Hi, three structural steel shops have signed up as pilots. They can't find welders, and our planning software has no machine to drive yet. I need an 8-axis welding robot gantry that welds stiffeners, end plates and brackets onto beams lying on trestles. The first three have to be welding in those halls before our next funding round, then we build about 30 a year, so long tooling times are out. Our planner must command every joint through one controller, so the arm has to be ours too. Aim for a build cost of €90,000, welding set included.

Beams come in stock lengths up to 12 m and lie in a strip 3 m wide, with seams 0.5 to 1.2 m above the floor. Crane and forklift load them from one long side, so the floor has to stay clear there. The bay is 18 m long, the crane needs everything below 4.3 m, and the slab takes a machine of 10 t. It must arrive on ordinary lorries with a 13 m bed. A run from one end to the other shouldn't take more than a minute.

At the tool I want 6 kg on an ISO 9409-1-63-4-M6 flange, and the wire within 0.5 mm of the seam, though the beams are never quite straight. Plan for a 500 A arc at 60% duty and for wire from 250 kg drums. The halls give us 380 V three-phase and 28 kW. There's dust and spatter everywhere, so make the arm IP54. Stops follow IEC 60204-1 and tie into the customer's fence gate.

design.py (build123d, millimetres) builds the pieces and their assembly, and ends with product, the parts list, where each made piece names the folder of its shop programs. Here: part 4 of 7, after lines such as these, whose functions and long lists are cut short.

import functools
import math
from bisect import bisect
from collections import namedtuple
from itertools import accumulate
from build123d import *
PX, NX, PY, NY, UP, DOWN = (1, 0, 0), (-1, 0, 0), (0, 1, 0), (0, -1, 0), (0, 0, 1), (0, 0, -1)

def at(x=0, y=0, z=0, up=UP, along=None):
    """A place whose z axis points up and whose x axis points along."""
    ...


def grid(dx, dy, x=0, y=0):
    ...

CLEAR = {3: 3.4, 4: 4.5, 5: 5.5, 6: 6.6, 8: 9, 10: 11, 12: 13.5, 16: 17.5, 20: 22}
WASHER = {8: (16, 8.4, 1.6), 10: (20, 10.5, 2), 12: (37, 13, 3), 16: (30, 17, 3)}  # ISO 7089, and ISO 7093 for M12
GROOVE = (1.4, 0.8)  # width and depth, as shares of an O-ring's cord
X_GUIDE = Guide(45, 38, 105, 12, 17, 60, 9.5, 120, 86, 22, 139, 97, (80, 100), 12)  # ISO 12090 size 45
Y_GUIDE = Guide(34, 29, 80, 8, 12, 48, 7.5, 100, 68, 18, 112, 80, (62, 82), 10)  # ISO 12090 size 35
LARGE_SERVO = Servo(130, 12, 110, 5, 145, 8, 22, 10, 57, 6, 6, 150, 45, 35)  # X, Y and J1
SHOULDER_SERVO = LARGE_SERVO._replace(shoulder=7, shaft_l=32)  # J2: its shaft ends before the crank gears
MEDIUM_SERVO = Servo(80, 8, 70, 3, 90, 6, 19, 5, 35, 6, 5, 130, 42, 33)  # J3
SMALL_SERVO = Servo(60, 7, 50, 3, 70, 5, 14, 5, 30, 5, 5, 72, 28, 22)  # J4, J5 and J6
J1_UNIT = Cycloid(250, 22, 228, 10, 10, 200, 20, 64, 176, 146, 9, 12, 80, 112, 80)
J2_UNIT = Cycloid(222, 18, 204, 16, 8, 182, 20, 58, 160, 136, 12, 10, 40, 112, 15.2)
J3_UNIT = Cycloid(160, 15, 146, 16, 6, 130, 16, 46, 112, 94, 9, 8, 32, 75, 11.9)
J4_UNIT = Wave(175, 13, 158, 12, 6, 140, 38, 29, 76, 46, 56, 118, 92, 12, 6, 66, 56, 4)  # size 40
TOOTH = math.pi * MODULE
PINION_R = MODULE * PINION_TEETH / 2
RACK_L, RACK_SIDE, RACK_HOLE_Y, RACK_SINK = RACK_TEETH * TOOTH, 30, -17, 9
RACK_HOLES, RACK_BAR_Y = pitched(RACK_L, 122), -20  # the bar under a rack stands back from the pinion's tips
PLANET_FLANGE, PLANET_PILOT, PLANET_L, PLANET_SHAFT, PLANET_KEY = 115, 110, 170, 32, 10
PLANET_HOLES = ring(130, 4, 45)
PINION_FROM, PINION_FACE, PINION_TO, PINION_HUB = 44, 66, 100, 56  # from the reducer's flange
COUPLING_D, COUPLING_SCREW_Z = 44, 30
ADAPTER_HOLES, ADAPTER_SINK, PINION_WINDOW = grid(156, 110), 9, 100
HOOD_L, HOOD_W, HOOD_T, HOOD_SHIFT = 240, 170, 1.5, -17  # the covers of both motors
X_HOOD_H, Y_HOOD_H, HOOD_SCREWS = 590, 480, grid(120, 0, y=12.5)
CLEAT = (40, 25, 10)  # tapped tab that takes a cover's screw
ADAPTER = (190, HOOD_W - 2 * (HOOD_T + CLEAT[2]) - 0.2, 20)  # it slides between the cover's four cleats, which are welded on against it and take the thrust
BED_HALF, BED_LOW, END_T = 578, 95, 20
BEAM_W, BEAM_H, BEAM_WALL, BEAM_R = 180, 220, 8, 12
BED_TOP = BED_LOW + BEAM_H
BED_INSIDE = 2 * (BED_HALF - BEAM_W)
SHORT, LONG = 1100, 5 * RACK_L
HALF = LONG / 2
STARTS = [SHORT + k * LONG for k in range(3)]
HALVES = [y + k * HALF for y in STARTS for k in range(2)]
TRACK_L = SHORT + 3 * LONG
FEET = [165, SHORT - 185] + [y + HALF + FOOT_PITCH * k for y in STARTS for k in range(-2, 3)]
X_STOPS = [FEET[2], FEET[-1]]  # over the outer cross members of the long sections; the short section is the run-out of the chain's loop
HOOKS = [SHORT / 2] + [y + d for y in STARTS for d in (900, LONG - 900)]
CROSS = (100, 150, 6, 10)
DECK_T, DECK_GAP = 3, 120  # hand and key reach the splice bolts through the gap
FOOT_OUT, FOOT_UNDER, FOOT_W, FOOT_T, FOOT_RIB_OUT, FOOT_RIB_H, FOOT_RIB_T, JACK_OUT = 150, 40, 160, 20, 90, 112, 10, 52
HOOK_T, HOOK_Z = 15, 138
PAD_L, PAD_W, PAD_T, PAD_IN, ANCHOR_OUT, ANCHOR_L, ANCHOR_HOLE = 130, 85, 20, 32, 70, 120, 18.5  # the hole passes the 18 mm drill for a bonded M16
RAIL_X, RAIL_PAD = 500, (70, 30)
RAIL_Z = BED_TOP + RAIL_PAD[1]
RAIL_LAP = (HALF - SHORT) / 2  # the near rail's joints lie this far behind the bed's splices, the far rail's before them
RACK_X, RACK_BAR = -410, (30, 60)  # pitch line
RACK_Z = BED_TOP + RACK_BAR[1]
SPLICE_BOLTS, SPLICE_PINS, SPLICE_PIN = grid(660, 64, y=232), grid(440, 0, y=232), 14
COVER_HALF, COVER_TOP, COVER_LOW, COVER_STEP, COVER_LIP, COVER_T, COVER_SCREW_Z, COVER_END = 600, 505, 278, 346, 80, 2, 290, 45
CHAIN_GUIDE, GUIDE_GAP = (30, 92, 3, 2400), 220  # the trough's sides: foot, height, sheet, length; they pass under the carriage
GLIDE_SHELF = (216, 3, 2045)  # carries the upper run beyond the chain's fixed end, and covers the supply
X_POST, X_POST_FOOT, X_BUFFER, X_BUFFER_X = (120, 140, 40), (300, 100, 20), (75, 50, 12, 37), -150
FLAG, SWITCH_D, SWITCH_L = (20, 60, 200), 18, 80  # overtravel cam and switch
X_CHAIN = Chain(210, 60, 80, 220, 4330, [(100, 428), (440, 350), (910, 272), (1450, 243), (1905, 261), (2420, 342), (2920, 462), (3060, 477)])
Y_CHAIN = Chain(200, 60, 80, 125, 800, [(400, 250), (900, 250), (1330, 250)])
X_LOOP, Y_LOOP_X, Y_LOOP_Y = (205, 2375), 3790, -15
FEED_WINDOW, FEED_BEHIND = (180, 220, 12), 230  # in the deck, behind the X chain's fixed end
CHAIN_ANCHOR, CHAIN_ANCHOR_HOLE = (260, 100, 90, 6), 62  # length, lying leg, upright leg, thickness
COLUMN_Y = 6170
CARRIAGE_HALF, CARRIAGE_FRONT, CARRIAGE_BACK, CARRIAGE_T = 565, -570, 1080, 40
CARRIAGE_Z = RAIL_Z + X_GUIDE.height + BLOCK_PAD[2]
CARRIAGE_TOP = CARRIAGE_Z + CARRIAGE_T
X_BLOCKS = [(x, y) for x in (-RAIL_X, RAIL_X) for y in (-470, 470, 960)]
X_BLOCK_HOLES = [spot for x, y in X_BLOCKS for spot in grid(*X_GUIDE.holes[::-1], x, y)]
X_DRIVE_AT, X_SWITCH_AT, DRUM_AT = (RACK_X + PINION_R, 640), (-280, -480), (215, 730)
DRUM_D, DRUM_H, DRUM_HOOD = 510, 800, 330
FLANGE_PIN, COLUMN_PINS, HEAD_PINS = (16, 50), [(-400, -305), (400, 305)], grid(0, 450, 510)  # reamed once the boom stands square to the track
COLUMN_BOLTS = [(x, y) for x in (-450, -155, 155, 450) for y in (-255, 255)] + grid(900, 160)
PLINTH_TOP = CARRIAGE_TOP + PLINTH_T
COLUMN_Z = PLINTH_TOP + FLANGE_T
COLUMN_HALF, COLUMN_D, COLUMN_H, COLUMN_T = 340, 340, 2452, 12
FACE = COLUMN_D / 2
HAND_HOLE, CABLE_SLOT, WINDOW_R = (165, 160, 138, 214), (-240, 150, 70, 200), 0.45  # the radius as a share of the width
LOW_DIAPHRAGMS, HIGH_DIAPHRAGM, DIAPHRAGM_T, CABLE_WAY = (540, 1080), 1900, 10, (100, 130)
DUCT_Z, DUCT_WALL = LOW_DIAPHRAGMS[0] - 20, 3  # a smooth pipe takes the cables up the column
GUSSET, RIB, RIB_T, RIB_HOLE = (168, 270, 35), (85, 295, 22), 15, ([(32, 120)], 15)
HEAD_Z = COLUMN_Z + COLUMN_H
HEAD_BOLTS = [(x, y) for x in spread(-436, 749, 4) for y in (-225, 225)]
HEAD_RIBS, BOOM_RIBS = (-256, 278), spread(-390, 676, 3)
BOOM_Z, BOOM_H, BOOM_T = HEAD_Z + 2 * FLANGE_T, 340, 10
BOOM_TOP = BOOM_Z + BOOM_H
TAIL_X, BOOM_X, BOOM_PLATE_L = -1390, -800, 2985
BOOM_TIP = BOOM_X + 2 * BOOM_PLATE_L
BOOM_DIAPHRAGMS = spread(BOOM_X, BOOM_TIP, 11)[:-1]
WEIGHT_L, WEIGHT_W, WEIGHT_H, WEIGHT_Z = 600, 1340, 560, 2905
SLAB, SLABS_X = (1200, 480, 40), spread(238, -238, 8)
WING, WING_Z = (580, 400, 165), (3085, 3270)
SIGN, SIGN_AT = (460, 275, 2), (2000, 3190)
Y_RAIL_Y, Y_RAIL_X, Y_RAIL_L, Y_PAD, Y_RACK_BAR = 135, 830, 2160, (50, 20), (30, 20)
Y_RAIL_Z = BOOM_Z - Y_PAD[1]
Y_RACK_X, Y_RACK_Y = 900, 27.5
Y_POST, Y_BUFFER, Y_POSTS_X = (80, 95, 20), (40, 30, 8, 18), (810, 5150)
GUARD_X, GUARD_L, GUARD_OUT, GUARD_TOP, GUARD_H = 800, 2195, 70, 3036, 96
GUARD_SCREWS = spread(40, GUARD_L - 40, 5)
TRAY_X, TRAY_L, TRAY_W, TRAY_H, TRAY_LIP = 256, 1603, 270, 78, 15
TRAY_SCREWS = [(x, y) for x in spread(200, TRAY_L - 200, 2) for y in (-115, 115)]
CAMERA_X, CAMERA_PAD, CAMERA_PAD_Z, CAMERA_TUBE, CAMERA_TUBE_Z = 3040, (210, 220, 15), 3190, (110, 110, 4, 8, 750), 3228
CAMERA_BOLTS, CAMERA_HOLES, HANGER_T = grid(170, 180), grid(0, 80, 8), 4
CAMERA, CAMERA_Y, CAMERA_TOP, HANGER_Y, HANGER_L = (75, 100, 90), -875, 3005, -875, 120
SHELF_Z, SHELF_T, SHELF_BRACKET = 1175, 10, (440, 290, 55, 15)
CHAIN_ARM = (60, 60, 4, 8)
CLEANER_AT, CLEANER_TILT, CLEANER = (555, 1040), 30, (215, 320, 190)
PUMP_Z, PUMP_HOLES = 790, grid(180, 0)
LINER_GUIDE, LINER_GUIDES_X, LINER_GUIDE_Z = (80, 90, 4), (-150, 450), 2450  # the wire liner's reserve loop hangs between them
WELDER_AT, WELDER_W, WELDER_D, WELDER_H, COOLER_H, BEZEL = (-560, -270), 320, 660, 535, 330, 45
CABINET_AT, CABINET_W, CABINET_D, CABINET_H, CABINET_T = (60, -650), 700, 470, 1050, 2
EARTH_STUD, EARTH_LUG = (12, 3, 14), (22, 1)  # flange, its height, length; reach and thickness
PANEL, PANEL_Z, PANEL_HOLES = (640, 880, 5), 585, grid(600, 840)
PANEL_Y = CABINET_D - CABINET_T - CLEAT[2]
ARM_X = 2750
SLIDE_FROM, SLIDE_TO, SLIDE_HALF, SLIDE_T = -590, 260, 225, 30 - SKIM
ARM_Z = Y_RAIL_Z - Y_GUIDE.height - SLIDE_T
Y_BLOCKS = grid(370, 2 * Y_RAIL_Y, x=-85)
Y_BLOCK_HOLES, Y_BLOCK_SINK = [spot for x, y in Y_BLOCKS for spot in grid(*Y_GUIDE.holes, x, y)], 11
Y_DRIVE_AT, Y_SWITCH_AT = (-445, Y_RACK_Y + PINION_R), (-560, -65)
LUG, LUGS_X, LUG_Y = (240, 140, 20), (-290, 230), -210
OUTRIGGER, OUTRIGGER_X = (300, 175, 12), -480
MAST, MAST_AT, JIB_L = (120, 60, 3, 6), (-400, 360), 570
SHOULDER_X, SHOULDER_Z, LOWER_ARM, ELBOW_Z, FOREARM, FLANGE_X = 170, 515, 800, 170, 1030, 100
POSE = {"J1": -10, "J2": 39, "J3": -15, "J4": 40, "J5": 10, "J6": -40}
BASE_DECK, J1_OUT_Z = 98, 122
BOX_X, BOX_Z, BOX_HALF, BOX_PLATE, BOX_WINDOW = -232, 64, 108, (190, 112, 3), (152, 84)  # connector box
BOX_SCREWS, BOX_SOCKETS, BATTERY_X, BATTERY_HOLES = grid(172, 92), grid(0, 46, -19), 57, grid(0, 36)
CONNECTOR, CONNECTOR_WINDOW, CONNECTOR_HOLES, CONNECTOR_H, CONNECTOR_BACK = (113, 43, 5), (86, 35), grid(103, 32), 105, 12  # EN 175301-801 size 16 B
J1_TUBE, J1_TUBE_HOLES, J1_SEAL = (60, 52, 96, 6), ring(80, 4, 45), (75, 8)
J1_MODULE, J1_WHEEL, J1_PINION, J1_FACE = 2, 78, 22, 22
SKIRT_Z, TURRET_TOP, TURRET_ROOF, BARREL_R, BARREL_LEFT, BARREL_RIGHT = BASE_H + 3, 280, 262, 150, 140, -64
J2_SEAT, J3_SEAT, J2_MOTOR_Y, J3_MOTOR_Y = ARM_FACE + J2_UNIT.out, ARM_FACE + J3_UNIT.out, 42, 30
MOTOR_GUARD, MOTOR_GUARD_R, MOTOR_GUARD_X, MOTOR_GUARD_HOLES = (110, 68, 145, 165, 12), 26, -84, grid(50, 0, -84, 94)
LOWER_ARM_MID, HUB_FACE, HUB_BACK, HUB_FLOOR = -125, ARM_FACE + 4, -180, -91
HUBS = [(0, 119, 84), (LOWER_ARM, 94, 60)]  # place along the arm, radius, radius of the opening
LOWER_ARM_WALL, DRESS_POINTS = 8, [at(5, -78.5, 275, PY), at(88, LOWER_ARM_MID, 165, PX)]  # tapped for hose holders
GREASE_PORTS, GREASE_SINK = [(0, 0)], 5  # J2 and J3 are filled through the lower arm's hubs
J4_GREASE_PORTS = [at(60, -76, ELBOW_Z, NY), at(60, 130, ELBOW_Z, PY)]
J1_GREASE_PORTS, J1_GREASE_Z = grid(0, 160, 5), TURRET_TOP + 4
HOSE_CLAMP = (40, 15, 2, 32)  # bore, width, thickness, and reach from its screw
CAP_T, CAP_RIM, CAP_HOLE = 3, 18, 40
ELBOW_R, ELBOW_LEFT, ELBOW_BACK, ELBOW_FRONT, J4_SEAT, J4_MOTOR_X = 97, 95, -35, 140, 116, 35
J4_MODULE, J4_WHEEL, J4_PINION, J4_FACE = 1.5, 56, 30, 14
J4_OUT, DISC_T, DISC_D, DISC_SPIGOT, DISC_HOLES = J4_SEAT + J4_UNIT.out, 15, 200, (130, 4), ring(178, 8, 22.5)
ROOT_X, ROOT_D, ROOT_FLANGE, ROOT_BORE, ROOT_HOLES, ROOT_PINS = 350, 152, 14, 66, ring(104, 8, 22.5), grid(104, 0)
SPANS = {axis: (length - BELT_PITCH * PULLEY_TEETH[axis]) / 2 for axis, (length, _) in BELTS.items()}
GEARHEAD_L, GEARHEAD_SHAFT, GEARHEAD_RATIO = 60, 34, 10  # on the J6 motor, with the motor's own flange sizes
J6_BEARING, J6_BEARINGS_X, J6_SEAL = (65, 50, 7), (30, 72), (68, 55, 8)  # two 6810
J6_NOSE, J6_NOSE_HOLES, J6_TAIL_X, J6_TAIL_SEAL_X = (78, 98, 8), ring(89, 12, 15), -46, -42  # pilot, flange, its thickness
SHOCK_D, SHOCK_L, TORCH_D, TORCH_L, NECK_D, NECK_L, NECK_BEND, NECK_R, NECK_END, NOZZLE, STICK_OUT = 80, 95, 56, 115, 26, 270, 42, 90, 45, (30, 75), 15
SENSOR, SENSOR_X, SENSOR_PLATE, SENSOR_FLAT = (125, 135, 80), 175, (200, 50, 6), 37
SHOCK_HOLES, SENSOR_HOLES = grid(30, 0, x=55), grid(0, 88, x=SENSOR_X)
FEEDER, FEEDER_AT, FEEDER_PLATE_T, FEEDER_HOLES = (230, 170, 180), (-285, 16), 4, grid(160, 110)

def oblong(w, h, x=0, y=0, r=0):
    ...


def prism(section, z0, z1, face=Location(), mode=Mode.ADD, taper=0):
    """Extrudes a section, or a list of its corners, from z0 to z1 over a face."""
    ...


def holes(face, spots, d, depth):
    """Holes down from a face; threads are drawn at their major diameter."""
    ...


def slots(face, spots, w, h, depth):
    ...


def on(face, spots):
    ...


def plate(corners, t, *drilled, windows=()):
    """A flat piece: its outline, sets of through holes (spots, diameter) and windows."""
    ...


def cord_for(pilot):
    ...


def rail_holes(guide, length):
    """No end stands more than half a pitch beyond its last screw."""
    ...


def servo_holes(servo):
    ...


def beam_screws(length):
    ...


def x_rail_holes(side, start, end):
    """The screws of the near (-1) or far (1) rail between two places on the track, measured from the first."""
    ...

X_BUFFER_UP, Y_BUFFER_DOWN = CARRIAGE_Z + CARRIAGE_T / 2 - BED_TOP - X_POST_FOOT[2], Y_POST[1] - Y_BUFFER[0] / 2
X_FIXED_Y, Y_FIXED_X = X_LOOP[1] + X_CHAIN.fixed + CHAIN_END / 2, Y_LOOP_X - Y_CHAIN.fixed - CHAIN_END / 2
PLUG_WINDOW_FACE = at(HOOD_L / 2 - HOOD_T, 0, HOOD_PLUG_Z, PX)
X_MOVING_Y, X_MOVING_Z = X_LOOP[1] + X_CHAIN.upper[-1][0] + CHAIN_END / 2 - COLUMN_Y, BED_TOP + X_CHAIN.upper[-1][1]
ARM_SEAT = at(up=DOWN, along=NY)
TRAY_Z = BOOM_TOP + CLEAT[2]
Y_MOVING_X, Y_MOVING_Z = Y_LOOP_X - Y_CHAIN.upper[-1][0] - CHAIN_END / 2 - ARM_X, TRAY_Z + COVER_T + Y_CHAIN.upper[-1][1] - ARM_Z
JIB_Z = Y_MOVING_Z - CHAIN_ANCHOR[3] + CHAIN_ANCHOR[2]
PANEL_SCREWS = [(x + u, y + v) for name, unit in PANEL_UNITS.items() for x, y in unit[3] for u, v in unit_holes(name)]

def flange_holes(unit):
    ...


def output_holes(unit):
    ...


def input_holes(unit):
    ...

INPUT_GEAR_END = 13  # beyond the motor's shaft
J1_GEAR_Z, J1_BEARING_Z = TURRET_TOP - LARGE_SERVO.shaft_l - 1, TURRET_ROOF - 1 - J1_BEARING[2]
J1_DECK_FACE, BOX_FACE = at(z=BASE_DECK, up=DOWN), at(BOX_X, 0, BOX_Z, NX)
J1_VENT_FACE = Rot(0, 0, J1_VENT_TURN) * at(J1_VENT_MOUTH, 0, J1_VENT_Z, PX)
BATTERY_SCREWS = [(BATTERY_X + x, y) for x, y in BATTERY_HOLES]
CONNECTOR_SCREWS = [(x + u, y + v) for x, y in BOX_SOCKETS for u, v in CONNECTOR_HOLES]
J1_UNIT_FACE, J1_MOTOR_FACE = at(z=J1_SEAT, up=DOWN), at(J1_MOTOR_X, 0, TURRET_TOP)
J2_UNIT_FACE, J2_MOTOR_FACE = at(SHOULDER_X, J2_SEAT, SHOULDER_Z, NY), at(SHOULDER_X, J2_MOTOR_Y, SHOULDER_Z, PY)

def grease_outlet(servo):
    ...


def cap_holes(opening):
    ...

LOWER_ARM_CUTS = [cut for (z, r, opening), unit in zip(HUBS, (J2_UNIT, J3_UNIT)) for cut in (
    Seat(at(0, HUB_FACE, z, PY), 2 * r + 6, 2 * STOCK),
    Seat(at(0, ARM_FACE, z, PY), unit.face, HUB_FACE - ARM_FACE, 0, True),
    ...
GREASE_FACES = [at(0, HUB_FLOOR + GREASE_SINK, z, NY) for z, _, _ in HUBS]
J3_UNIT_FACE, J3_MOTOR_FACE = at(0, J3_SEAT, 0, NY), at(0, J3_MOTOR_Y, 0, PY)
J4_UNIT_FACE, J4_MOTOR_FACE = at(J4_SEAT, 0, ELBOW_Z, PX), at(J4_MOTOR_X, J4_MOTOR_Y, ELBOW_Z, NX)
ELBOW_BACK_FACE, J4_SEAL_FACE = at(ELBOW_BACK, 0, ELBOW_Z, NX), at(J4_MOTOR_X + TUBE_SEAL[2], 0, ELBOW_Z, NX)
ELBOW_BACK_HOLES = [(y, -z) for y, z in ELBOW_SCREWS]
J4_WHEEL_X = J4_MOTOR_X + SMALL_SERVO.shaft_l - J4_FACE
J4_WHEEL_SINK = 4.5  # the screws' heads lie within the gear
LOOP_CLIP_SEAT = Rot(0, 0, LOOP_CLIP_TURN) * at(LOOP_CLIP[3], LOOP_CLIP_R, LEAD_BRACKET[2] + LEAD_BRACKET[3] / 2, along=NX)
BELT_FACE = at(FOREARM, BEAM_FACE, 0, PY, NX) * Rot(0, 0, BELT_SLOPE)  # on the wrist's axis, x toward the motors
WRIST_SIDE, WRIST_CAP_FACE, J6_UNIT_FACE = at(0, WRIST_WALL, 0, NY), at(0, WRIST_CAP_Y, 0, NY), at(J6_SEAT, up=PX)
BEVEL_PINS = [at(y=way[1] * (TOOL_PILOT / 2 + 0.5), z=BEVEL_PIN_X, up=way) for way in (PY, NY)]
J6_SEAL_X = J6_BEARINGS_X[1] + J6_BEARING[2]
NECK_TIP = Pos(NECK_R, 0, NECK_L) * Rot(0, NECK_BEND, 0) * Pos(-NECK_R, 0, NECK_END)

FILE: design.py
def make_sensor_bracket():
    length, w, t = SENSOR_PLATE
    x, wide = SENSOR_X, 55
    corners = [(25, -w / 2, 4), (x - 50, -w / 2, 10), (x - 25, -wide, 10), (length, -wide, 6), (length, wide, 6), (x - 25, wide, 10), (x - 50, w / 2, 10), (25, w / 2, 4)]
    return plate(corners, t, (SHOCK_HOLES + SENSOR_HOLES, CLEAR[6]))


def make_seam_sensor():
    length, w, h = SENSOR
    with BuildPart() as sensor:
        prism(oblong(length, w, SENSOR_X, r=8), 0, h)
        chamfer(sensor.faces().sort_by(Axis.Z)[-1].edges(), 5)
        holes(at(z=12), SENSOR_HOLES, 6, 12)
        holes(at(z=h), grid(length - 30, w - 30, SENSOR_X), 8, 3)
        slots(at(SENSOR_X + length / 2, 0, h / 2, PX), [(0, 0)], w - 30, h - 36, 3)
    return sensor.part


def make_seam_sensor_window():
    length, w, h = SENSOR
    with BuildPart() as window:
        prism(oblong(w - 30, h - 36), -3, -1, at(SENSOR_X + length / 2, 0, h / 2, PX))
    return window.part


# ---------------------------------------------------------------- where each copy goes, in the order of assembly

PLACES, BODIES, JOINS, ORDER, SCREWS, ASIDE = {}, {}, [], [], {}, []


def way_of(frame, way=UP):
    return [round(v, 6) for v in (frame * Pos(*way)).position - frame.position]


def point(frame, *spot):
    return [round(v, 4) for v in (frame * Pos(*spot or (0, 0, 0))).position]


def copy_of(body, name, place):
    PLACES.setdefault(name, []).append(place)
    BODIES.setdefault(body, []).append(f"{name}-{len(PLACES[name])}")
    return BODIES[body][-1]


def step(copies, way, travel, **more):
    (ASIDE[-1] if ASIDE else ORDER).append({"put": copies, "from": list(way), "travel": travel, **more})


def fit(body, name, places, way=None, travel=150, own=UP, singly=False, onward=None, **joins):
    """Copies of a piece, which come from a way, or from one of their own axes, and round a corner from onward; joins names the pieces that they are welded, pressed or glued to."""
    steps = {}
    for k, place in enumerate(places if isinstance(places, list) else [places]):
        steps.setdefault((k * singly, *(way or way_of(place, own))), []).append(copy_of(body, name, place))
    for (_, *comes), copies in steps.items():
        step(copies, comes, travel, **({"path": [[travel * v for v in comes], onward]} if onward else {}))
        JOINS.extend((copy, body, others.split(", "), kind) for copy in copies for kind, others in joins.items())


def screw(body, name, size, places, standard="ISO4762", singly=False, sunk=0):
    SCREWS[name] = (standard, *size)
    fit(body, name, places, travel=size[1] + sunk + 2, singly=singly)


def unit(parts, way, travel, **more):
    """The parts (body, name, place) of one bought unit, which go in together."""
    step([copy_of(*part) for part in parts], way, travel, **more)


def begin():
    """What follows is built aside."""
    ASIDE.append([])


def mount(name, way, travel, **more):
    """Puts in what was built aside."""
    steps = ASIDE.pop()
    (ASIDE[-1] if ASIDE else ORDER).append({"group": name, "steps": steps})
    step([f"@{name}"], way, travel, **more)


def sides(x, y, length, z):
    """A piece that runs along the track, on each side of it, with its -y outward."""
    return [at(-x, y + length, z, along=NY), at(x, y, z, along=PY)]


def standing(x, y, z, out, t, hanging=False):
    """An upright plate, centred in its thickness, with its x axis pointing out."""
    return at(x, y, z, tuple(Vector(out).cross(Vector(DOWN if hanging else UP))), out) * Pos(0, 0, -t / 2)


def each(frames, places):
    return [frame * place for frame in frames for place in places]


FLIP = at(up=DOWN)
COLUMN = Pos(0, COLUMN_Y, 0)
CABINET, WELDER = COLUMN * Pos(*CABINET_AT, SHELF_Z), COLUMN * Pos(*WELDER_AT, SHELF_Z)
DOOR, PANEL_FACE = CABINET * at(up=NY), CABINET * at(0, PANEL_Y - PANEL[2], PANEL_Z, NY)
SLIDE = Pos(ARM_X, COLUMN_Y, ARM_Z)
ARM = SLIDE * ARM_SEAT
TURRET = ARM * Rot(0, 0, POSE["J1"])
LOWER = TURRET * Pos(SHOULDER_X, 0, SHOULDER_Z) * Rot(0, POSE["J2"], 0)
ELBOW = LOWER * Pos(0, 0, LOWER_ARM) * Rot(0, POSE["J3"], 0)
FORE = ELBOW * Pos(0, 0, ELBOW_Z) * Rot(POSE["J4"], 0, 0)
WRIST = FORE * Pos(FOREARM, 0, 0) * Rot(0, POSE["J5"], 0)
TOOL = WRIST * Rot(POSE["J6"], 0, 0)
TORCH = TOOL * at(FLANGE_X, up=PX, along=DOWN)
NOZZLE_AT = TORCH * Pos(0, 0, SHOCK_L + TORCH_L) * NECK_TIP
DRIVES = {"X": COLUMN * at(*X_DRIVE_AT, CARRIAGE_TOP + ADAPTER[2], DOWN, NX), "Y": SLIDE * at(*Y_DRIVE_AT, -ADAPTER[2], UP, NY)}
BELT_DRIVES = {axis: FORE * BELT_FACE * Pos(span, 0, 0) * Rot(0, 0, 180) for axis, span in SPANS.items()}
MOTORS = {  # the body that carries it, and its flange
    "X": ("carriage", DRIVES["X"] * Pos(0, 0, -PLANET_L)),
    "Y": ("slide", DRIVES["Y"] * Pos(0, 0, -PLANET_L)),
    "J1": ("turret", TURRET * J1_MOTOR_FACE * FLIP),
    "J2": ("turret", TURRET * J2_MOTOR_FACE * FLIP),
    "J3": ("elbow", ELBOW * J3_MOTOR_FACE * FLIP),
    "J4": ("elbow", ELBOW * J4_MOTOR_FACE * FLIP * Rot(0, 0, 180)),
    "J5": ("forearm", BELT_DRIVES["J5"]),
    "J6": ("forearm", BELT_DRIVES["J6"] * Pos(0, 0, -GEARHEAD_L)),
}


def servo_motor(axis, size, turn=0):
    body, flange = MOTORS[axis]
    parts = [(body, f"{size} servo {part}", flange) for part in ("stator", "brake", "encoder")]
    unit(parts + [(f"{axis} rotor", f"{size} servo rotor", flange * Rot(0, 0, turn))], way_of(flange, DOWN), 250)
    return flange * Rot(0, 0, turn)


def motor_screws(axis, name, servo, length):
    body, flange = MOTORS[axis]
    screw(body, name, (servo.screw, length), on(flange * at(z=-servo.flange, up=DOWN), servo_holes(servo)))


def rack_drive(axis, along_rack):
    (body, motor), drive, spins = MOTORS[axis], DRIVES[axis], f"{axis} pinion"
    meshed = drive * Rot(0, 0, -math.degrees((along_rack + TOOTH / 2) % TOOTH / PINION_R))
    begin()
    unit([(body, "Planetary reducer housing", drive), (spins, "Planetary reducer output", meshed), (f"{axis} rotor", "Planetary reducer input", drive)], UP, 100)
    fit(body, "Drive adapter", drive)
    screw(body, "Planetary reducer screw", (8, 25), on(drive * Pos(0, 0, ADAPTER[2] - ADAPTER_SINK), PLANET_HOLES))
    fit(spins, "Rack pinion", meshed)
    fit(spins, "Rack pinion washer", meshed * Pos(0, 0, PINION_TO))
    screw(spins, "Rack pinion screw, thread lock", (10, 25), meshed * Pos(0, 0, PINION_TO + 3))
    servo_motor(axis, "Large")
    motor_screws(axis, "Large motor screw", LARGE_SERVO, 25)
    screw(f"{axis} rotor", "Coupling screw, thread lock", (6, 10), motor * at(-LARGE_SERVO.shaft / 2 - 10, 0, COUPLING_SCREW_Z, NX), "ISO4026")
    mount(f"{axis} drive", way_of(drive, DOWN), 200)
    fit(body, "Adapter washer", on(drive * FLIP, ADAPTER_HOLES), travel=15)
    screw(body, "Adapter screw", (10, 40), on(drive * FLIP * Pos(0, 0, WASHER[10][2]), ADAPTER_HOLES))
    screw(body, "Mesh adjusting screw, thread lock", (6, 30), drive * at(-ADAPTER[0] / 2 - 30, 0, ADAPTER[2] - CLEAT[1] / 2, NX), "ISO4026")


def hood_halves(axis):
    return [DRIVES[axis] * at(HOOD_SHIFT, 0, ADAPTER[2], DOWN) * Rot(0, 0, turn) for turn in (0, 180)]


def drive_cleats(axis):
    walls = each(hood_halves(axis), on(at(y=HOOD_T + CLEAT[2] - HOOD_W / 2, up=NY), HOOD_SCREWS))
    return walls + [DRIVES[axis] * at(-ADAPTER[0] / 2 - 8, 0, ADAPTER[2] - CLEAT[1] / 2, NX)]


def motor_cover(axis, height):
    body, halves, name = MOTORS[axis][0], hood_halves(axis), f"{axis} motor cover"
    begin()
    fit(body, name, halves[0])
    fit(body, f"{name} back", halves[1], travel=height + 20, weld=name)
    fit(body, "Motor cover lid", halves[0] * Pos(0, 0, height), weld=f"{name}, {name} back")
    mount(f"{axis} hood", way_of(halves[0]), height)
    screw(body, "Hood screw", (6, 10), each(halves, on(at(y=-HOOD_W / 2, up=NY), HOOD_SCREWS)), "ISO7380")
    fit(body, "Hood edging", halves[1] * PLUG_WINDOW_FACE, travel=15)


def panel_device(body, names, face, t=CABINET_T):
    unit([(body, name, face) for name in names], way_of(face), 70)
    fit(body, "Panel nut", face * at(z=-t, up=DOWN), travel=60)


EARTHS = {  # the piece that each stud is welded to, with its body and place
    "Feed deck": ("track", at(0, STARTS[1] + END_T + DECK_GAP + 50, BED_TOP, along=NY)),
    "Column web": ("carriage", COLUMN * at(-100, -FACE, 1100, NY, DOWN)),
    "Cabinet shell": ("carriage", CABINET * at(CABINET_W / 2 - CABINET_T, 200, 180, NX)),
    "Cabinet door": ("door", CABINET * at(280, CABINET_T, 260, PY, DOWN)),
}


def earth_point(piece):
    body, face = EARTHS[piece]
    fit(body, "Earth stud", face, travel=20, weld=piece)
    fit(body, "Earth lug", face * Pos(0, 0, EARTH_STUD[1]), travel=20)
    fit(body, "Earth nut", face * Pos(0, 0, EARTH_STUD[1] + EARTH_LUG[1]), travel=20)


def foot_frames(stations):
    return [at(out[0] * BED_HALF, y, BED_LOW, along=out) for y in stations for out in (NX, PX)]


def bed_section(start, length):
    short, within = length == SHORT, lambda stations: [y for y in stations if start <= y < start + length - 1]
    beam, feet = "Short bed beam" if short else "Bed beam", foot_frames(within(FEET))
    decks = [("Short deck", start + END_T)] if short else [("Feed deck" if start == STARTS[1] else "Deck", start + END_T + DECK_GAP), ("Deck", start + HALF)]
    any_deck = "Short deck, Deck, Feed deck"
    begin()
    fit("track", "Bed end plate", at(0, start + END_T, 0, NY))
    fit("track", beam, sides(BED_HALF - BEAM_W / 2, start + END_T, length - 2 * END_T, BED_LOW + BEAM_H / 2), PY, weld="Bed end plate")
    fit("track", "Bed end plate", at(0, start + length - END_T, 0, PY, NX), PY)
    fit("track", "Cross member", [at(-BED_INSIDE / 2, y, BED_TOP - DECK_T - CROSS[1] / 2) for y in within(FEET)], travel=200, weld=beam)
    for name, y in decks:
        fit("track", name, at(0, y, BED_TOP - DECK_T), weld="Cross member")
    fit("track", "Foot plate", each(feet, [Pos(0, 0, -FOOT_T)]), DOWN, weld=beam)
    fit("track", "Foot gusset", each(feet, [at(y=y, up=NY) for y in (FOOT_W / 2, FOOT_RIB_T - FOOT_W / 2)]), own=PX, weld=f"{beam}, Foot plate")
    fit("track", "Lifting hook", [standing(out[0] * BED_HALF, y, HOOK_Z, out, HOOK_T) for y in within(HOOKS) for out in (NX, PX)], own=PX, weld=beam)
    for y in [start] if short else within(HALVES):
        fit("track", "Short rail pad" if short else "Rail pad", at(-RAIL_X, y, BED_TOP, along=PY), weld=beam)
        fit("track", "Far short rail pad" if short else "Rail pad", at(RAIL_X, y + min(length, HALF), BED_TOP, along=NY), weld=beam)
    fit("track", "Rack bar", [at(RACK_X + RACK_BAR_Y, y, BED_TOP, along=PY) for y in within(RACK_BARS)], singly=True, weld=beam)
    for y in within([STARTS[2] + k * GLIDE_SHELF[2] for k in range(-2, 1)]):
        fit("track", "Glide shelf", at(X_LOOP[0], y, BED_TOP, along=PY), weld=any_deck)
    for y in within(HALVES[:5]):
        guides = [at(X_LOOP[0] - GUIDE_GAP / 2, y + 25, BED_TOP, along=PY), at(X_LOOP[0] + GUIDE_GAP / 2, y + 25 + CHAIN_GUIDE[3], BED_TOP, along=NY)]
        fit("track", "Chain guide", guides, weld=any_deck)
    fit("track", "Chain plate", [at(X_LOOP[0], y, BED_TOP - DECK_T, DOWN) for y in within([X_FIXED_Y])], weld=any_deck)
    for y in within(X_STOPS):
        fit("track", "Track stop foot", at(X_BUFFER_X, y, BED_TOP), weld=any_deck)
        fit("track", "Track stop", standing(X_BUFFER_X, y, BED_TOP + X_POST_FOOT[2], PX, X_POST[2]), UP, weld="Track stop foot")
    if start == STARTS[1]:
        earth_point("Feed deck")
        fit("track", "Deck edging", at(X_LOOP[0], X_FIXED_Y + FEED_BEHIND, BED_TOP - DECK_T), DOWN, 15)
    fit("track", "Overtravel flag", [standing(X_SWITCH_AT[0], y, BED_TOP, PY, FLAG[0]) for y in within([COLUMN_Y + X_SWITCH_AT[1] + end for end in X_RANGE])], UP, weld=any_deck)
    screw("track", "Cover screw", (6, 10), each(sides(BED_HALF, start, length, 0), on(at(up=NY), beam_screws(length))), "ISO7380")
    fit("track", "Jack screw", each(feet, [Pos(JACK_OUT, 0, PAD_T - BED_LOW)]), travel=100, rests="Floor pad")
    fit("track", "Jack lock nut", each(feet, [Pos(JACK_OUT, 0, 0)]), travel=70)
    mount(f"bed section at {start:.0f}", UP, 400)


RACK_BARS = [SHORT + k * RACK_L for k in range(1, 15)]
X_RACKS, Y_RACKS = [y + RACK_L / 2 for y in RACK_BARS[:-1]], [Y_RACK_X + k * RACK_L for k in range(4)]

X_RAILS = {  # side, start and end of each length
    "X rail": [(-1, y + RAIL_LAP, y + RAIL_LAP + HALF) for y in HALVES[:-1]] + [(1, y - RAIL_LAP, y - RAIL_LAP + HALF) for y in HALVES[1:]],
    "First near X rail": [(-1, 0, SHORT + RAIL_LAP)],
    "Last near X rail": [(-1, HALVES[-1] + RAIL_LAP, TRACK_L)],
    "First far X rail": [(1, 0, HALVES[1] - RAIL_LAP)],
    "Short X rail": [(1, TRACK_L - RAIL_LAP, TRACK_L)],
}
X_BUFFERS = [at(X_BUFFER_X, y + way[1] * X_POST[2] / 2, BED_TOP + X_POST_FOOT[2] + X_BUFFER_UP, way) for y, way in zip(X_STOPS, (PY, NY))]
Y_BUFFERS = [COLUMN * at(x + way[0] * Y_POST[2] / 2, 0, BOOM_Z - Y_BUFFER_DOWN, way) for x, way in zip(Y_POSTS_X, (PX, NX))]
X_RANGE = [point(seat, 0, 0, X_BUFFER[1])[1] - COLUMN_Y - edge for seat, edge in zip(X_BUFFERS, (CARRIAGE_FRONT, CARRIAGE_BACK))]
Y_RANGE = [point(seat, 0, 0, Y_BUFFER[1])[0] - ARM_X - edge for seat, edge in zip(Y_BUFFERS, (SLIDE_FROM, SLIDE_TO))]
X_CHAIN_AT = at(*X_LOOP, BED_TOP + X_CHAIN.height / 2, PX)
Y_CHAIN_AT = COLUMN * at(Y_LOOP_X, Y_LOOP_Y, TRAY_Z + COVER_T + Y_CHAIN.height / 2, PY, NX)


def lay_track():
    pads = each(foot_frames(FEET), [Pos(JACK_OUT, 0, -BED_LOW)])
    fit("track", "Floor pad", pads)
    for start, length in [(0, SHORT)] + [(y, LONG) for y in STARTS]:
        bed_section(start, length)
    splices = [at(0, y - END_T, 0, NY) for y in STARTS]
    fit("track", "Splice dowel", each(splices, on(Pos(0, 0, -2 * END_T), SPLICE_PINS)), travel=45, press="Bed end plate")  # tight in one plate and a push fit in the other
    screw("track", "Splice bolt", (20, 80), each(splices, on(at(), SPLICE_BOLTS)))
    fit("track", "Flange nut", each(splices, [place * FLIP for place in on(Pos(0, 0, -2 * END_T), SPLICE_BOLTS)]), travel=45)
    fit("track", "Anchor stud", each(pads, [Pos(ANCHOR_OUT, 0, ANCHOR_L)]))  # the floor is drilled through the feet and pads once the bed is level
    fit("track", "Anchor washer", each(pads, [Pos(ANCHOR_OUT, 0, BED_LOW)]), travel=50)
    fit("track", "Anchor nut", each(pads, [Pos(ANCHOR_OUT, 0, BED_LOW + WASHER[16][2])]), travel=50)
    for name, lengths in X_RAILS.items():
        for side, start, end in lengths:
            rail = at(side * RAIL_X, start, RAIL_Z, along=PY)
            fit("track", name, rail)
            screw("track", "X rail screw", (12, 45), on(rail * at(z=X_GUIDE.rail_h - X_GUIDE.sink), x_rail_holes(side, start, end)))
    lay_racks("track", [at(RACK_X, y + RACK_L, RACK_Z, along=NY) for y in X_RACKS])
    fit("track", "X buffer", X_BUFFERS, travel=50)


def lay_racks(body, racks):
    fit(body, "Rack", racks, singly=True)
    screw(body, "Rack screw", (8, 35), each(racks, on(at(0, RACK_HOLE_Y, RACK_SIDE - RACK_SINK), RACK_HOLES)))


def build_carriage():
    body = "carriage"
    for x, y in sorted(X_BLOCKS, key=lambda spot: -spot[1]):
        fit(body, "X rail block", COLUMN * at(x, y, RAIL_Z, along=PY), NY, COLUMN_Y + y + X_GUIDE.length)
    begin()
    fit(body, "Carriage plate", COLUMN * at(z=CARRIAGE_Z))
    fit(body, "Column plinth", COLUMN * at(z=CARRIAGE_TOP), weld="Carriage plate")
    fit(body, "Block pad", [COLUMN * at(x, y, CARRIAGE_Z, DOWN) for x, y in X_BLOCKS], weld="Carriage plate")
    round_drum = [COLUMN * at(*DRUM_AT, CARRIAGE_TOP) * Rot(0, 0, turn) * at(DRUM_D / 2 + 2, 0, CLEAT[1] / 2, PX) for turn in (0, 120, 240)]
    fit(body, "Cleat", drive_cleats("X") + round_drum, UP, weld="Carriage plate")
    mount("carriage", UP, 200)
    screw(body, "X block screw", (12, 65), on(COLUMN * at(z=CARRIAGE_TOP), X_BLOCK_HOLES))
    fit(body, "Overtravel switch", COLUMN * at(*X_SWITCH_AT, BED_TOP + FLAG[1] + 4))
    fit(body, "Switch lock nut", COLUMN * at(*X_SWITCH_AT, CARRIAGE_TOP), travel=40)
    rack_drive("X", COLUMN_Y + X_DRIVE_AT[1] - SHORT)


X_ANCHOR = COLUMN * at(X_LOOP[0], X_MOVING_Y + CHAIN_ANCHOR_HOLE, X_MOVING_Z - CHAIN_ANCHOR[3], along=NX)
Y_ANCHOR = SLIDE * at(Y_MOVING_X - CHAIN_ANCHOR_HOLE, Y_LOOP_Y, Y_MOVING_Z - CHAIN_ANCHOR[3], along=NY)
PUMP = COLUMN * at(-COLUMN_HALF - CLEAT[2], 0, PUMP_Z, NX, NY)
LINER_EYES = [COLUMN * at(x, FACE + LINER_GUIDE[1], LINER_GUIDE_Z) for x in LINER_GUIDES_X]
CLEANER_BACK = COLUMN * at(CLEANER_AT[0], -FACE, CLEANER_AT[1], NY)
CLEANER_FACE = CLEANER_BACK * Rot(0, 0, -CLEANER_TILT)


def erect_column():
    body, walls, edge = "carriage", "Column web, Column back, Column knee", RIB_T / 2
    begin()
    fit(body, "Column foot", COLUMN * at(z=PLINTH_TOP))
    fit(body, "Column web", COLUMN * at(0, FACE, COLUMN_Z, NY), UP, weld="Column foot")
    fit(body, "Column back", COLUMN * at(-COLUMN_HALF, 0, COLUMN_Z, PX), NY, 600, weld="Column foot, Column web")
    fit(body, "Column knee", COLUMN * at(z=COLUMN_Z), NY, 600, weld="Column foot, Column web")
    fit(body, "Column diaphragm", [COLUMN * at(z=COLUMN_Z + z) for z in LOW_DIAPHRAGMS], NY, 400, weld="Column back, Column knee")
    fit(body, "Head diaphragm", COLUMN * at(z=COLUMN_Z + HIGH_DIAPHRAGM), NY, 400, weld="Column back, Column knee")
    fit(body, "Cable duct", COLUMN * at(CABLE_WAY[0], 0, COLUMN_Z + DUCT_Z, PY, UP), UP, COLUMN_H, weld="Column diaphragm, Head diaphragm")
    fit(body, "Column web", COLUMN * at(0, COLUMN_T - FACE, COLUMN_Z, NY), travel=200, weld="Column foot")
    fit(body, "Head flange", COLUMN * at(z=HEAD_Z), weld=walls)
    gussets = [standing(out[0] * COLUMN_HALF, s * (FACE - edge), COLUMN_Z, out, RIB_T) for out in (NX, PX) for s in (-1, 1)]
    gussets += [standing(s * (COLUMN_HALF - edge), out[1] * FACE, COLUMN_Z, out, RIB_T) for out in (NY, PY) for s in (-1, 1)]
    fit(body, "Column gusset", each([COLUMN], gussets), own=PX, travel=200, singly=True, weld="Column foot, Column web")
    ribs = [standing(x, out[1] * FACE, HEAD_Z, out, RIB_T, True) for x in HEAD_RIBS for out in (NY, PY)]
    ribs += [standing(-COLUMN_HALF, s * (FACE - 50), HEAD_Z, NX, RIB_T, True) for s in (-1, 1)]
    fit(body, "Flange rib", each([COLUMN], ribs), own=PX, weld="Head flange, Column web, Column back")
    brackets = [standing(x, -FACE, SHELF_Z - SHELF_T, NY, SHELF_BRACKET[3]) for x in (-240, 300)]
    brackets += [standing(-COLUMN_HALF, s * (FACE - 25), SHELF_Z - SHELF_T, NX, SHELF_BRACKET[3]) for s in (-1, 1)]
    fit(body, "Shelf bracket", each([COLUMN], brackets), own=PX, weld="Column web, Column back")
    fit(body, "Cabinet shelf", CABINET * Pos(0, 0, -SHELF_T), weld="Shelf bracket, Column web")
    fit(body, "Welder shelf", WELDER * Pos(0, 0, -SHELF_T), weld="Shelf bracket, Column back")
    fit(body, "Chain arm", X_ANCHOR * at(CHAIN_ARM[0] / 2 - CHAIN_ANCHOR[0] / 2, 0, CHAIN_ARM[1] / 2 + 18, along=NY), NY, weld="Column web")
    fit(body, "Chain anchor", X_ANCHOR, NY, weld="Chain arm")
    fit(body, "Cleaner bracket", CLEANER_BACK * Pos(0, 0, -SHELF_T), PX, weld="Column web")
    fit(body, "Cleat", on(PUMP * Pos(0, 0, -CLEAT[2]), PUMP_HOLES), weld="Column back")
    fit(body, "Liner guide", LINER_EYES, PY, weld="Column web")
    earth_point("Column web")
    fit(body, "Liner grommet", LINER_EYES, travel=15)
    fit(body, "Slot edging", [COLUMN * at(CABLE_SLOT[0], out[1] * (FACE - COLUMN_T), COLUMN_Z + CABLE_SLOT[1], out) for out in (NY, PY)], travel=25)
    mount("column", UP, 900)
    screw(body, "Column bolt", (20, 60), on(COLUMN * at(z=COLUMN_Z), COLUMN_BOLTS), singly=True)
    fit(body, "Flange dowel", on(COLUMN * at(z=COLUMN_Z - FLANGE_PIN[1]), COLUMN_PINS), travel=60, press="Column foot, Column plinth")


GUARDS = [COLUMN * place for x in (GUARD_X, GUARD_X + GUARD_L) for place in (at(x, -FACE, GUARD_TOP), at(x + GUARD_L, FACE, GUARD_TOP, along=NX))]
GUARD_SPOTS = [(x, -CLEAT[0] / 2) for x in GUARD_SCREWS]
TRAYS = [COLUMN * at(TRAY_X + k * TRAY_L, Y_LOOP_Y, TRAY_Z) for k in range(3)]
Y_RAILS = [(x, y) for x in (Y_RAIL_X, Y_RAIL_X + Y_RAIL_L) for y in (-Y_RAIL_Y, Y_RAIL_Y)]
CAMERA_SEAT = COLUMN * at(CAMERA_X, -FACE - CAMERA_PAD[2], CAMERA_PAD_Z, NY)
CAMERA_ROOT = COLUMN * Pos(CAMERA_X, -FACE - 2 * CAMERA_PAD[2], CAMERA_TUBE_Z)
HANGER = COLUMN * Pos(CAMERA_X + 22, HANGER_Y, CAMERA_TOP)


def weld_counterweight():
    body, box, shell = "carriage", COLUMN * Pos(TAIL_X - WEIGHT_L / 2, 0, WEIGHT_Z), "Counterweight wall, Counterweight end"
    fit(body, "Counterweight wall", box * at(WEIGHT_L / 2 - BOOM_T, up=PX), NX, weld="Tail web, Tail chord")
    fit(body, "Counterweight floor", box, NX, weld=shell)
    for x in SLABS_X:
        fit(body, "Counterweight slab", box * standing(x, 0, BOOM_T, PY, SLAB[2]), UP, 600, weld="Counterweight floor")
    fit(body, "Counterweight wall", box * at(-WEIGHT_L / 2, up=PX), NX)
    for way in (NY, PY):
        fit(body, "Counterweight end", box * standing(0, way[1] * (WEIGHT_W - BOOM_T) / 2, 0, PX, BOOM_T), way, weld="Counterweight wall")
    fit(body, "Counterweight floor", box * Pos(0, 0, WEIGHT_H - BOOM_T), weld=shell)
    wings = [place for z in WING_Z for place in (at(TAIL_X, FACE, z), at(TAIL_X, -FACE, z + RIB_T, DOWN))]
    fit(body, "Counterweight wing", each([COLUMN], wings), own=PY, travel=520, weld="Counterweight wall, Tail web")
    fit(body, "Counterweight stay", [COLUMN * standing(TAIL_X, s * (FACE - RIB_T / 2), BOOM_TOP, PX, RIB_T) for s in (-1, 1)], UP, weld="Counterweight wall, Tail web")


def raise_boom():
    body, middle, starts = "carriage", BOOM_Z + BOOM_H / 2, (BOOM_X, BOOM_X + BOOM_PLATE_L)
    chords, webs = (("Root chord", starts[0]), ("Boom chord", starts[1]), ("Tail chord", TAIL_X)), "Boom web, Tail web"
    any_chord = ", ".join(name for name, _ in chords)
    begin()
    fit(body, "Head flange", COLUMN * at(z=BOOM_Z, up=DOWN), UP, weld="Boom web, Root chord")
    for name, x in chords:
        fit(body, name, COLUMN * at(x, 0, BOOM_Z), weld=f"Root chord, {webs}")
    for name, x in [("Boom web", x) for x in starts] + [("Tail web", TAIL_X)]:
        fit(body, name, [COLUMN * at(x, y, BOOM_Z, NY) for y in (BOOM_T - FACE, FACE)], UP, 360, weld=webs)
    fit(body, "Boom diaphragm", [COLUMN * at(x, 0, middle, PX) for x in BOOM_DIAPHRAGMS], UP, 360, weld=webs)
    for name, x in chords:
        fit(body, name, COLUMN * at(x, 0, BOOM_TOP - BOOM_T), weld=f"Root chord, {webs}")
    fit(body, "Boom cap", COLUMN * at(BOOM_TIP, 0, middle, PX), weld="Boom web, Boom chord")
    fit(body, "Boom rib", [COLUMN * standing(x, out[1] * FACE, BOOM_Z, out, RIB_T) for x in BOOM_RIBS for out in (NY, PY)], own=PX, weld="Head flange, Boom web")
    weld_counterweight()
    fit(body, "Boom rail pad", [COLUMN * at(x, y, BOOM_Z, DOWN) for x, y in Y_RAILS], singly=True, weld=any_chord)
    fit(body, "Boom rack bar", [COLUMN * at(x, Y_RACK_Y + RACK_BAR_Y, BOOM_Z, DOWN) for x in Y_RACKS], singly=True, weld=any_chord)
    fit(body, "Boom stop", [COLUMN * standing(x, 0, BOOM_Z, PY, Y_POST[2], True) for x in Y_POSTS_X], DOWN, weld=any_chord)
    fit(body, "Overtravel flag", [COLUMN * standing(ARM_X + Y_SWITCH_AT[0] + end + 20, Y_SWITCH_AT[1], BOOM_Z, PX, FLAG[0], True) for end in Y_RANGE], DOWN, weld=any_chord)
    fit(body, "Cleat", each(GUARDS, [at(x, y, -CLEAT[2], along=PY) for x, y in GUARD_SPOTS]), own=NX, weld=webs)
    fit(body, "Cleat", each(TRAYS, on(at(z=-CLEAT[2]), TRAY_SCREWS)), weld=any_chord)
    fit(body, "Chain plate", COLUMN * at(Y_FIXED_X, Y_LOOP_Y, BOOM_TOP, along=PY), weld=any_chord)
    fit(body, "Camera pad", CAMERA_SEAT * Pos(0, 0, -CAMERA_PAD[2]), weld=webs)
    mount("boom", UP, 300)
    screw(body, "Boom bolt", (20, 80), on(COLUMN * at(z=BOOM_Z), HEAD_BOLTS))
    fit(body, "Flange nut", on(COLUMN * at(z=HEAD_Z, up=DOWN), HEAD_BOLTS), travel=35, singly=True)
    fit(body, "Flange dowel", on(COLUMN * at(z=BOOM_Z - FLANGE_PIN[1]), HEAD_PINS), travel=60, press="Head flange")
    rails = [COLUMN * at(x, y, Y_RAIL_Z, DOWN) for x, y in Y_RAILS]
    fit(body, "Y rail", rails, singly=True)
    screw(body, "Y rail screw", (8, 30), each(rails, on(at(z=Y_GUIDE.rail_h - Y_GUIDE.sink), rail_holes(Y_GUIDE, Y_RAIL_L))))
    lay_racks(body, [COLUMN * at(x + RACK_L, Y_RACK_Y, Y_RAIL_Z, DOWN, NX) for x in Y_RACKS])
    fit(body, "Y buffer", Y_BUFFERS, travel=25)
    fit(body, "Boom grommet", COLUMN * at(CABLE_WAY[0], 0, BOOM_TOP - BOOM_T), travel=25)
    fit(body, "Chain tray", TRAYS, singly=True)
    screw(body, "Tray screw", (6, 10), each(TRAYS, on(at(z=COVER_T), TRAY_SCREWS)), "ISO7380")
    fit(body, "Sign board", COLUMN * at(SIGN_AT[0], -FACE, SIGN_AT[1], NY), glue=webs)
    begin()
    fit(body, "Camera arm flange", CAMERA_SEAT)
    fit(body, "Camera arm", CAMERA_ROOT * at(along=NY), NY, weld="Camera arm flange")
    fit(body, "Camera arm cap", CAMERA_ROOT * at(y=-CAMERA_TUBE[4], up=NY), weld="Camera arm")
    fit(body, "Camera arm gusset", CAMERA_ROOT * at(FOOT_RIB_T / 2, 0, -CAMERA_TUBE[1] / 2, NX, DOWN), DOWN, weld="Camera arm, Camera arm flange")
    fit(body, "Camera hanger", HANGER, DOWN, weld="Camera arm")
    mount("camera arm", NY, 100)
    screw(body, "Camera arm screw", (10, 25), on(CAMERA_SEAT * Pos(0, 0, CAMERA_PAD[2]), CAMERA_BOLTS))
    fit(body, "Locating camera", HANGER * Pos(0, CAMERA_Y - HANGER_Y, 0), DOWN)
    screw(body, "Camera screw, thread lock", (6, 12), on(HANGER * Pos(0, 0, HANGER_T), CAMERA_HOLES))


def hang_slide():
    body = "slide"
    for x, y in Y_BLOCKS:
        fit(body, "Y rail block", SLIDE * at(x, y, Y_RAIL_Z - ARM_Z, DOWN), PX, BOOM_TIP - ARM_X - x + Y_GUIDE.length)
    begin()
    fit(body, "Slide plate", SLIDE)
    fit(body, "Slide lug", [SLIDE * at(x, LUG_Y, 0, PX) for x in LUGS_X], DOWN, weld="Slide plate")
    fit(body, "Cleat", drive_cleats("Y"), DOWN, weld="Slide plate")
    fit(body, "Chain outrigger", SLIDE, PY, weld="Slide plate")
    fit(body, "Chain mast", SLIDE * at(*MAST_AT, OUTRIGGER[2], PY, UP), UP, weld="Chain outrigger")
    fit(body, "Chain jib", SLIDE * at(MAST_AT[0], MAST_AT[1] + MAST[1] / 2, JIB_Z + MAST[1] / 2, along=NY), weld="Chain mast")
    fit(body, "Chain anchor", Y_ANCHOR, PX, weld="Chain jib")
    mount("slide", DOWN, 20, path=[[0, 0, -20], [0, 900, 0]])
    screw(body, "Y block screw, thread lock", (10, 35), on(SLIDE * at(z=Y_BLOCK_SINK, up=DOWN), Y_BLOCK_HOLES))
    fit(body, "Overtravel switch", SLIDE * at(*Y_SWITCH_AT, BOOM_Z - FLAG[1] - 4 - ARM_Z, DOWN))
    fit(body, "Switch lock nut", SLIDE * at(*Y_SWITCH_AT, 0, DOWN), travel=70)
    rack_drive("Y", ARM_X + Y_DRIVE_AT[0] - Y_RACK_X)


def seal(body, name, face, pilot):
    fit(body, f"{name} O-ring", face * Pos(0, 0, -GROOVE[1] * cord_for(pilot) / 2), travel=10)


def cycloidal(axis, spec, case_body, case, carrier_body, carrier, length, *input_gear):
    seal(case_body, f"{axis} case", case, spec.pilot)
    parts = [(case_body, f"{axis} reducer case", case), (case_body, f"{axis} reducer lip seal", case), (carrier_body, f"{axis} reducer carrier", carrier), *input_gear]
    unit(parts, way_of(case), 160)
    screw(case_body, f"{axis} case screw", (spec.screw, length), on(case * Pos(0, 0, spec.thick), flange_holes(spec)))
    fit(carrier_body, "Small O-ring" if spec is J3_UNIT else "Large O-ring", carrier * Pos(0, 0, spec.out - 1.2), travel=10)


def strain_wave(axis, fixed, seat, moving, output, turn=0):
    parts = [(fixed, f"{axis} reducer housing", seat), (moving, f"{axis} reducer output", output), (f"{axis} input", f"{axis} wave generator", seat * Rot(0, 0, turn))]
    unit(parts, way_of(seat), 60)


def coaxial_drive(axis, size, servo, spec, body, case, carrier, lengths):
    frame = "Medium" if servo is MEDIUM_SERVO else "Large"
    seal(body, f"{frame} motor", MOTORS[axis][1] * FLIP, servo.pilot)
    screw(body, "Grease plug, thread sealant", (8, 8), on(MOTORS[axis][1] * FLIP, grease_outlet(servo)), "ISO4026")
    motor = servo_motor(axis, size)
    motor_screws(axis, f"{frame} motor screw", servo, lengths[0])
    cycloidal(axis, spec, body, case, "lower arm", carrier, lengths[1], (f"{axis} rotor", f"{axis} input gear", motor))
    screw(f"{axis} rotor", f"{axis} input gear screw, thread lock", (servo.end_screw, 25), motor * Pos(0, 0, servo.shaft_l + INPUT_GEAR_END))


BOX_PLATE_AT = ARM * BOX_FACE


def build_base_and_turret():
    fit("slide", "Arm base", ARM)
    screw("slide", "Grease plug, thread sealant", (8, 8), ARM * J1_VENT_FACE, "ISO4026")
    begin()
    fit("turret", "Turret", TURRET)
    fit("turret", "J1 tube seal", TURRET * Pos(0, 0, TURRET_ROOF), own=DOWN, press="Turret")
    begin()  # the gear stands on the anvil while its bearing is pressed on
    fit("J1 input", "J1 centre gear", TURRET * Pos(0, 0, J1_GEAR_Z + 1))
    ball_bearing("J1 bearing", "turret", TURRET * Pos(0, 0, J1_BEARING_Z), way_of(TURRET), "Turret", "J1 input", "J1 centre gear")
    mount("J1 centre gear", way_of(TURRET, DOWN), 110)
    cycloidal("J1", J1_UNIT, "turret", TURRET * J1_UNIT_FACE, "slide", ARM * J1_UNIT_FACE, 40)
    screw("turret", "Grease plug, thread sealant", (8, 8), on(TURRET * at(z=J1_GREASE_Z), J1_GREASE_PORTS), "ISO4026")
    seal("turret", "Large motor", TURRET * J1_MOTOR_FACE, LARGE_SERVO.pilot)
    begin()
    shaft = servo_motor("J1", "Large", 180 / J1_PINION)
    fit("J1 rotor", "J1 pinion", shaft)
    fit("J1 rotor", "J1 pinion washer", shaft * Pos(0, 0, LARGE_SERVO.shaft_l + 1))
    screw("J1 rotor", "J1 pinion screw, thread lock", (6, 16), shaft * Pos(0, 0, LARGE_SERVO.shaft_l + 4))
    mount("J1 motor", way_of(TURRET), 400)
    motor_screws("J1", "Large motor screw", LARGE_SERVO, 25)
    mount("turret", way_of(TURRET), 150)
    screw("slide", "J1 carrier screw", (12, 45), on(ARM * J1_DECK_FACE, output_holes(J1_UNIT)))
    seal("slide", "J1 tube", ARM * J1_DECK_FACE, J1_TUBE[0])
    fit("slide", "J1 cable tube", ARM * Pos(0, 0, BASE_DECK), own=DOWN, travel=300)
    screw("slide", "J1 tube screw", (5, 16), on(ARM * J1_DECK_FACE * Pos(0, 0, J1_TUBE[3]), J1_TUBE_HOLES))
    begin()
    outside = BOX_PLATE_AT * Pos(0, 0, BOX_PLATE[2])
    fit("slide", "Connector plate", BOX_PLATE_AT)
    fit("slide", "Arm connector", on(outside, BOX_SOCKETS)[0], travel=20)
    fit("slide", "Arm signal connector", on(outside, BOX_SOCKETS)[1], travel=20)
    screw("slide", "Connector screw", (4, 8), on(outside * Pos(0, 0, CONNECTOR[2]), CONNECTOR_SCREWS))
    fit("slide", "Encoder battery", BOX_PLATE_AT * Pos(BATTERY_X, 0, 0) * FLIP)
    screw("slide", "Cap screw", (5, 12), on(outside, BATTERY_SCREWS), "ISO7380")
    mount("connector plate", way_of(outside), 70)
    screw("slide", "Cap screw", (5, 12), on(outside, BOX_SCREWS), "ISO7380")
    w, inner, outer, h, t = MOTOR_GUARD
    eye = TURRET * at(MOTOR_GUARD_X, outer + t / 2, TURRET_TOP + h - 25, PY)
    begin()
    fit("turret", "Lifting bracket", TURRET * Pos(0, 0, TURRET_TOP))
    fit("turret", "Arm eye bolt", eye * Rot(0, 0, 90))
    fit("turret", "Arm eye bolt nut", eye * at(z=-t, up=DOWN), travel=20)
    mount("lifting eye", way_of(TURRET), 300)
    screw("turret", "Lifting bracket screw", (12, 30), on(TURRET * Pos(0, 0, TURRET_TOP + t), MOTOR_GUARD_HOLES))
    coaxial_drive("J2", "Shoulder", SHOULDER_SERVO, J2_UNIT, "turret", TURRET * J2_UNIT_FACE, LOWER * at(0, J2_SEAT, 0, NY), (25, 35))


CLAMP_SPOTS = [cap_holes(opening)[k] for (_, _, opening), k in zip(HUBS, (1, 5))]
CLAMPS = [LOWER * at(0, HUB_BACK - CAP_T, z, NY) * Pos(*spot) * Rot(0, 0, turn) for (z, _, _), spot, turn in zip(HUBS, CLAMP_SPOTS, (180, -20))]


def build_elbow():
    fit("lower arm", "Lower arm", LOWER, own=NY)
    screw("lower arm", "J2 carrier screw", (10, 35), on(LOWER * at(0, HUB_FLOOR, 0, NY), output_holes(J2_UNIT)))
    screw("lower arm", "Grease plug, thread sealant", (8, 8), [LOWER * port for face in GREASE_FACES for port in on(face, GREASE_PORTS)], "ISO4026")
    screw("lower arm", "Blanking screw", (12, 16), each([LOWER], DRESS_POINTS))
    begin()
    fit("elbow", "Elbow housing", ELBOW)
    coaxial_drive("J3", "Medium", MEDIUM_SERVO, J3_UNIT, "elbow", ELBOW * J3_UNIT_FACE, LOWER * at(0, J3_SEAT, LOWER_ARM, NY), (20, 25))
    fit("elbow", "Tube seal", ELBOW * J4_SEAL_FACE, press="Elbow housing")
    screw("elbow", "Grease plug, thread sealant", (8, 8), each([ELBOW], J4_GREASE_PORTS), "ISO4026")
    seal("elbow", "J4 housing", ELBOW * J4_UNIT_FACE, J4_UNIT.pilot)
    seal("elbow", "Small motor", ELBOW * J4_MOTOR_FACE, SMALL_SERVO.pilot)
    begin()
    shaft = servo_motor("J4", "Small", 180 / J4_PINION)
    fit("J4 rotor", "J4 pinion", shaft)
    fit("J4 rotor", "Small end washer", shaft * Pos(0, 0, SMALL_SERVO.shaft_l + 1))
    screw("J4 rotor", "Small end screw, thread lock", (5, 12), shaft * Pos(0, 0, SMALL_SERVO.shaft_l + 3))
    mount("J4 motor", way_of(ELBOW, NX), 220)
    motor_screws("J4", "J4 motor screw", SMALL_SERVO, 16)  # with thread sealant
    begin()
    strain_wave("J4", "elbow", ELBOW * J4_UNIT_FACE, "forearm", FORE * at(J4_SEAT, up=PX))
    wheel = ELBOW * at(J4_WHEEL_X, 0, ELBOW_Z, PX)
    fit("J4 input", "J4 gear", wheel, own=DOWN)
    screw("J4 input", "J4 gear screw, thread lock", (4, 20), on(wheel * at(z=J4_WHEEL_SINK, up=DOWN), input_holes(J4_UNIT)))
    mount("J4 reducer", way_of(ELBOW, PX), 100)
    screw("elbow", "J4 housing screw", (6, 25), on(ELBOW * J4_UNIT_FACE * Pos(0, 0, J4_UNIT.thick), flange_holes(J4_UNIT)))
    spigot = FORE * at(J4_OUT + DISC_T + DISC_SPIGOT[1], up=PX)
    fit("forearm", "J4 output disc", FORE * at(J4_OUT, up=PX))
    screw("forearm", "J4 output screw", (6, 30), on(spigot, output_holes(J4_UNIT)))
    fit("forearm", "J4 cable tube", spigot, press="J4 output disc")
    mount("elbow", way_of(LOWER, PY), 200)
    screw("lower arm", "J3 carrier screw", (8, 30), on(LOWER * at(0, HUB_FLOOR, LOWER_ARM, NY), output_holes(J3_UNIT)))
    for name, (z, _, opening), clamp, clamped in zip(("Shoulder cap", "Elbow cap"), HUBS, CLAMPS, CLAMP_SPOTS):
        rim = LOWER * at(0, HUB_BACK, z, NY)
        fit("lower arm", name, rim)
        fit("lower arm", "Hose clamp", clamp, travel=15)
        screw("lower arm", "Cap screw", (5, 12), [rim * Pos(*spot, CAP_T + HOSE_CLAMP[2] * (spot == clamped)) for spot in cap_holes(opening)], "ISO7380")
        fit("lower arm", "Grommet", rim, travel=15)

def ball_bearing(name, outer_body, place, way, seat, inner_body="J6 shaft", shaft="J6 drive shaft"):
    unit([(outer_body, f"{name} outer ring", place), (inner_body, f"{name} inner ring", place)], way, 110)
    JOINS.extend([(BODIES[outer_body][-1], outer_body, [seat], "press"), (BODIES[inner_body][-1], inner_body, [shaft], "press")])  # both seats are transition fits


TUBE_FLANGE = FORE * at(J4_OUT + DISC_T + ROOT_FLANGE, up=PX)
FEEDER_BRACKET_BACK, ELBOW_CLIP_SPOT = ELBOW * ELBOW_BACK_FACE * Pos(0, 0, FEEDER_PLATE_T), ELBOW_BACK_HOLES[2]
ELBOW_CLIP, FOREARM_CLIP = FEEDER_BRACKET_BACK * Pos(*ELBOW_CLIP_SPOT), TUBE_FLANGE * LOOP_CLIP_SEAT


def build_spindle():
    axis, spindle = WRIST * at(up=PX), TORCH * Pos(0, 0, -FLANGE_X)
    seal("wrist", "J6 housing", WRIST * J6_UNIT_FACE, J6_NOSE[0])
    begin()
    fit("wrist", "J6 bearing housing", axis)
    for x, way in zip(J6_BEARINGS_X, (DOWN, UP)):
        ball_bearing("J6 bearing", "wrist", axis * Pos(0, 0, x), way_of(axis, way), "J6 bearing housing", "tool", "Tool flange")
    fit("wrist", "J6 seal", axis * Pos(0, 0, J6_SEAL_X), press="J6 bearing housing")
    fit("tool", "Tool flange", spindle)
    fit("tool", "Bevel wheel", spindle, own=DOWN)
    fit("tool", "Bevel wheel pin", each([spindle], BEVEL_PINS), travel=20, press="Tool flange, Bevel wheel")
    mount("J6 spindle", way_of(axis), 120)
    screw("wrist", "Wrist reducer screw, thread lock", (3, 16), on(WRIST * J6_UNIT_FACE * Pos(0, 0, J6_NOSE[2]), J6_NOSE_HOLES))
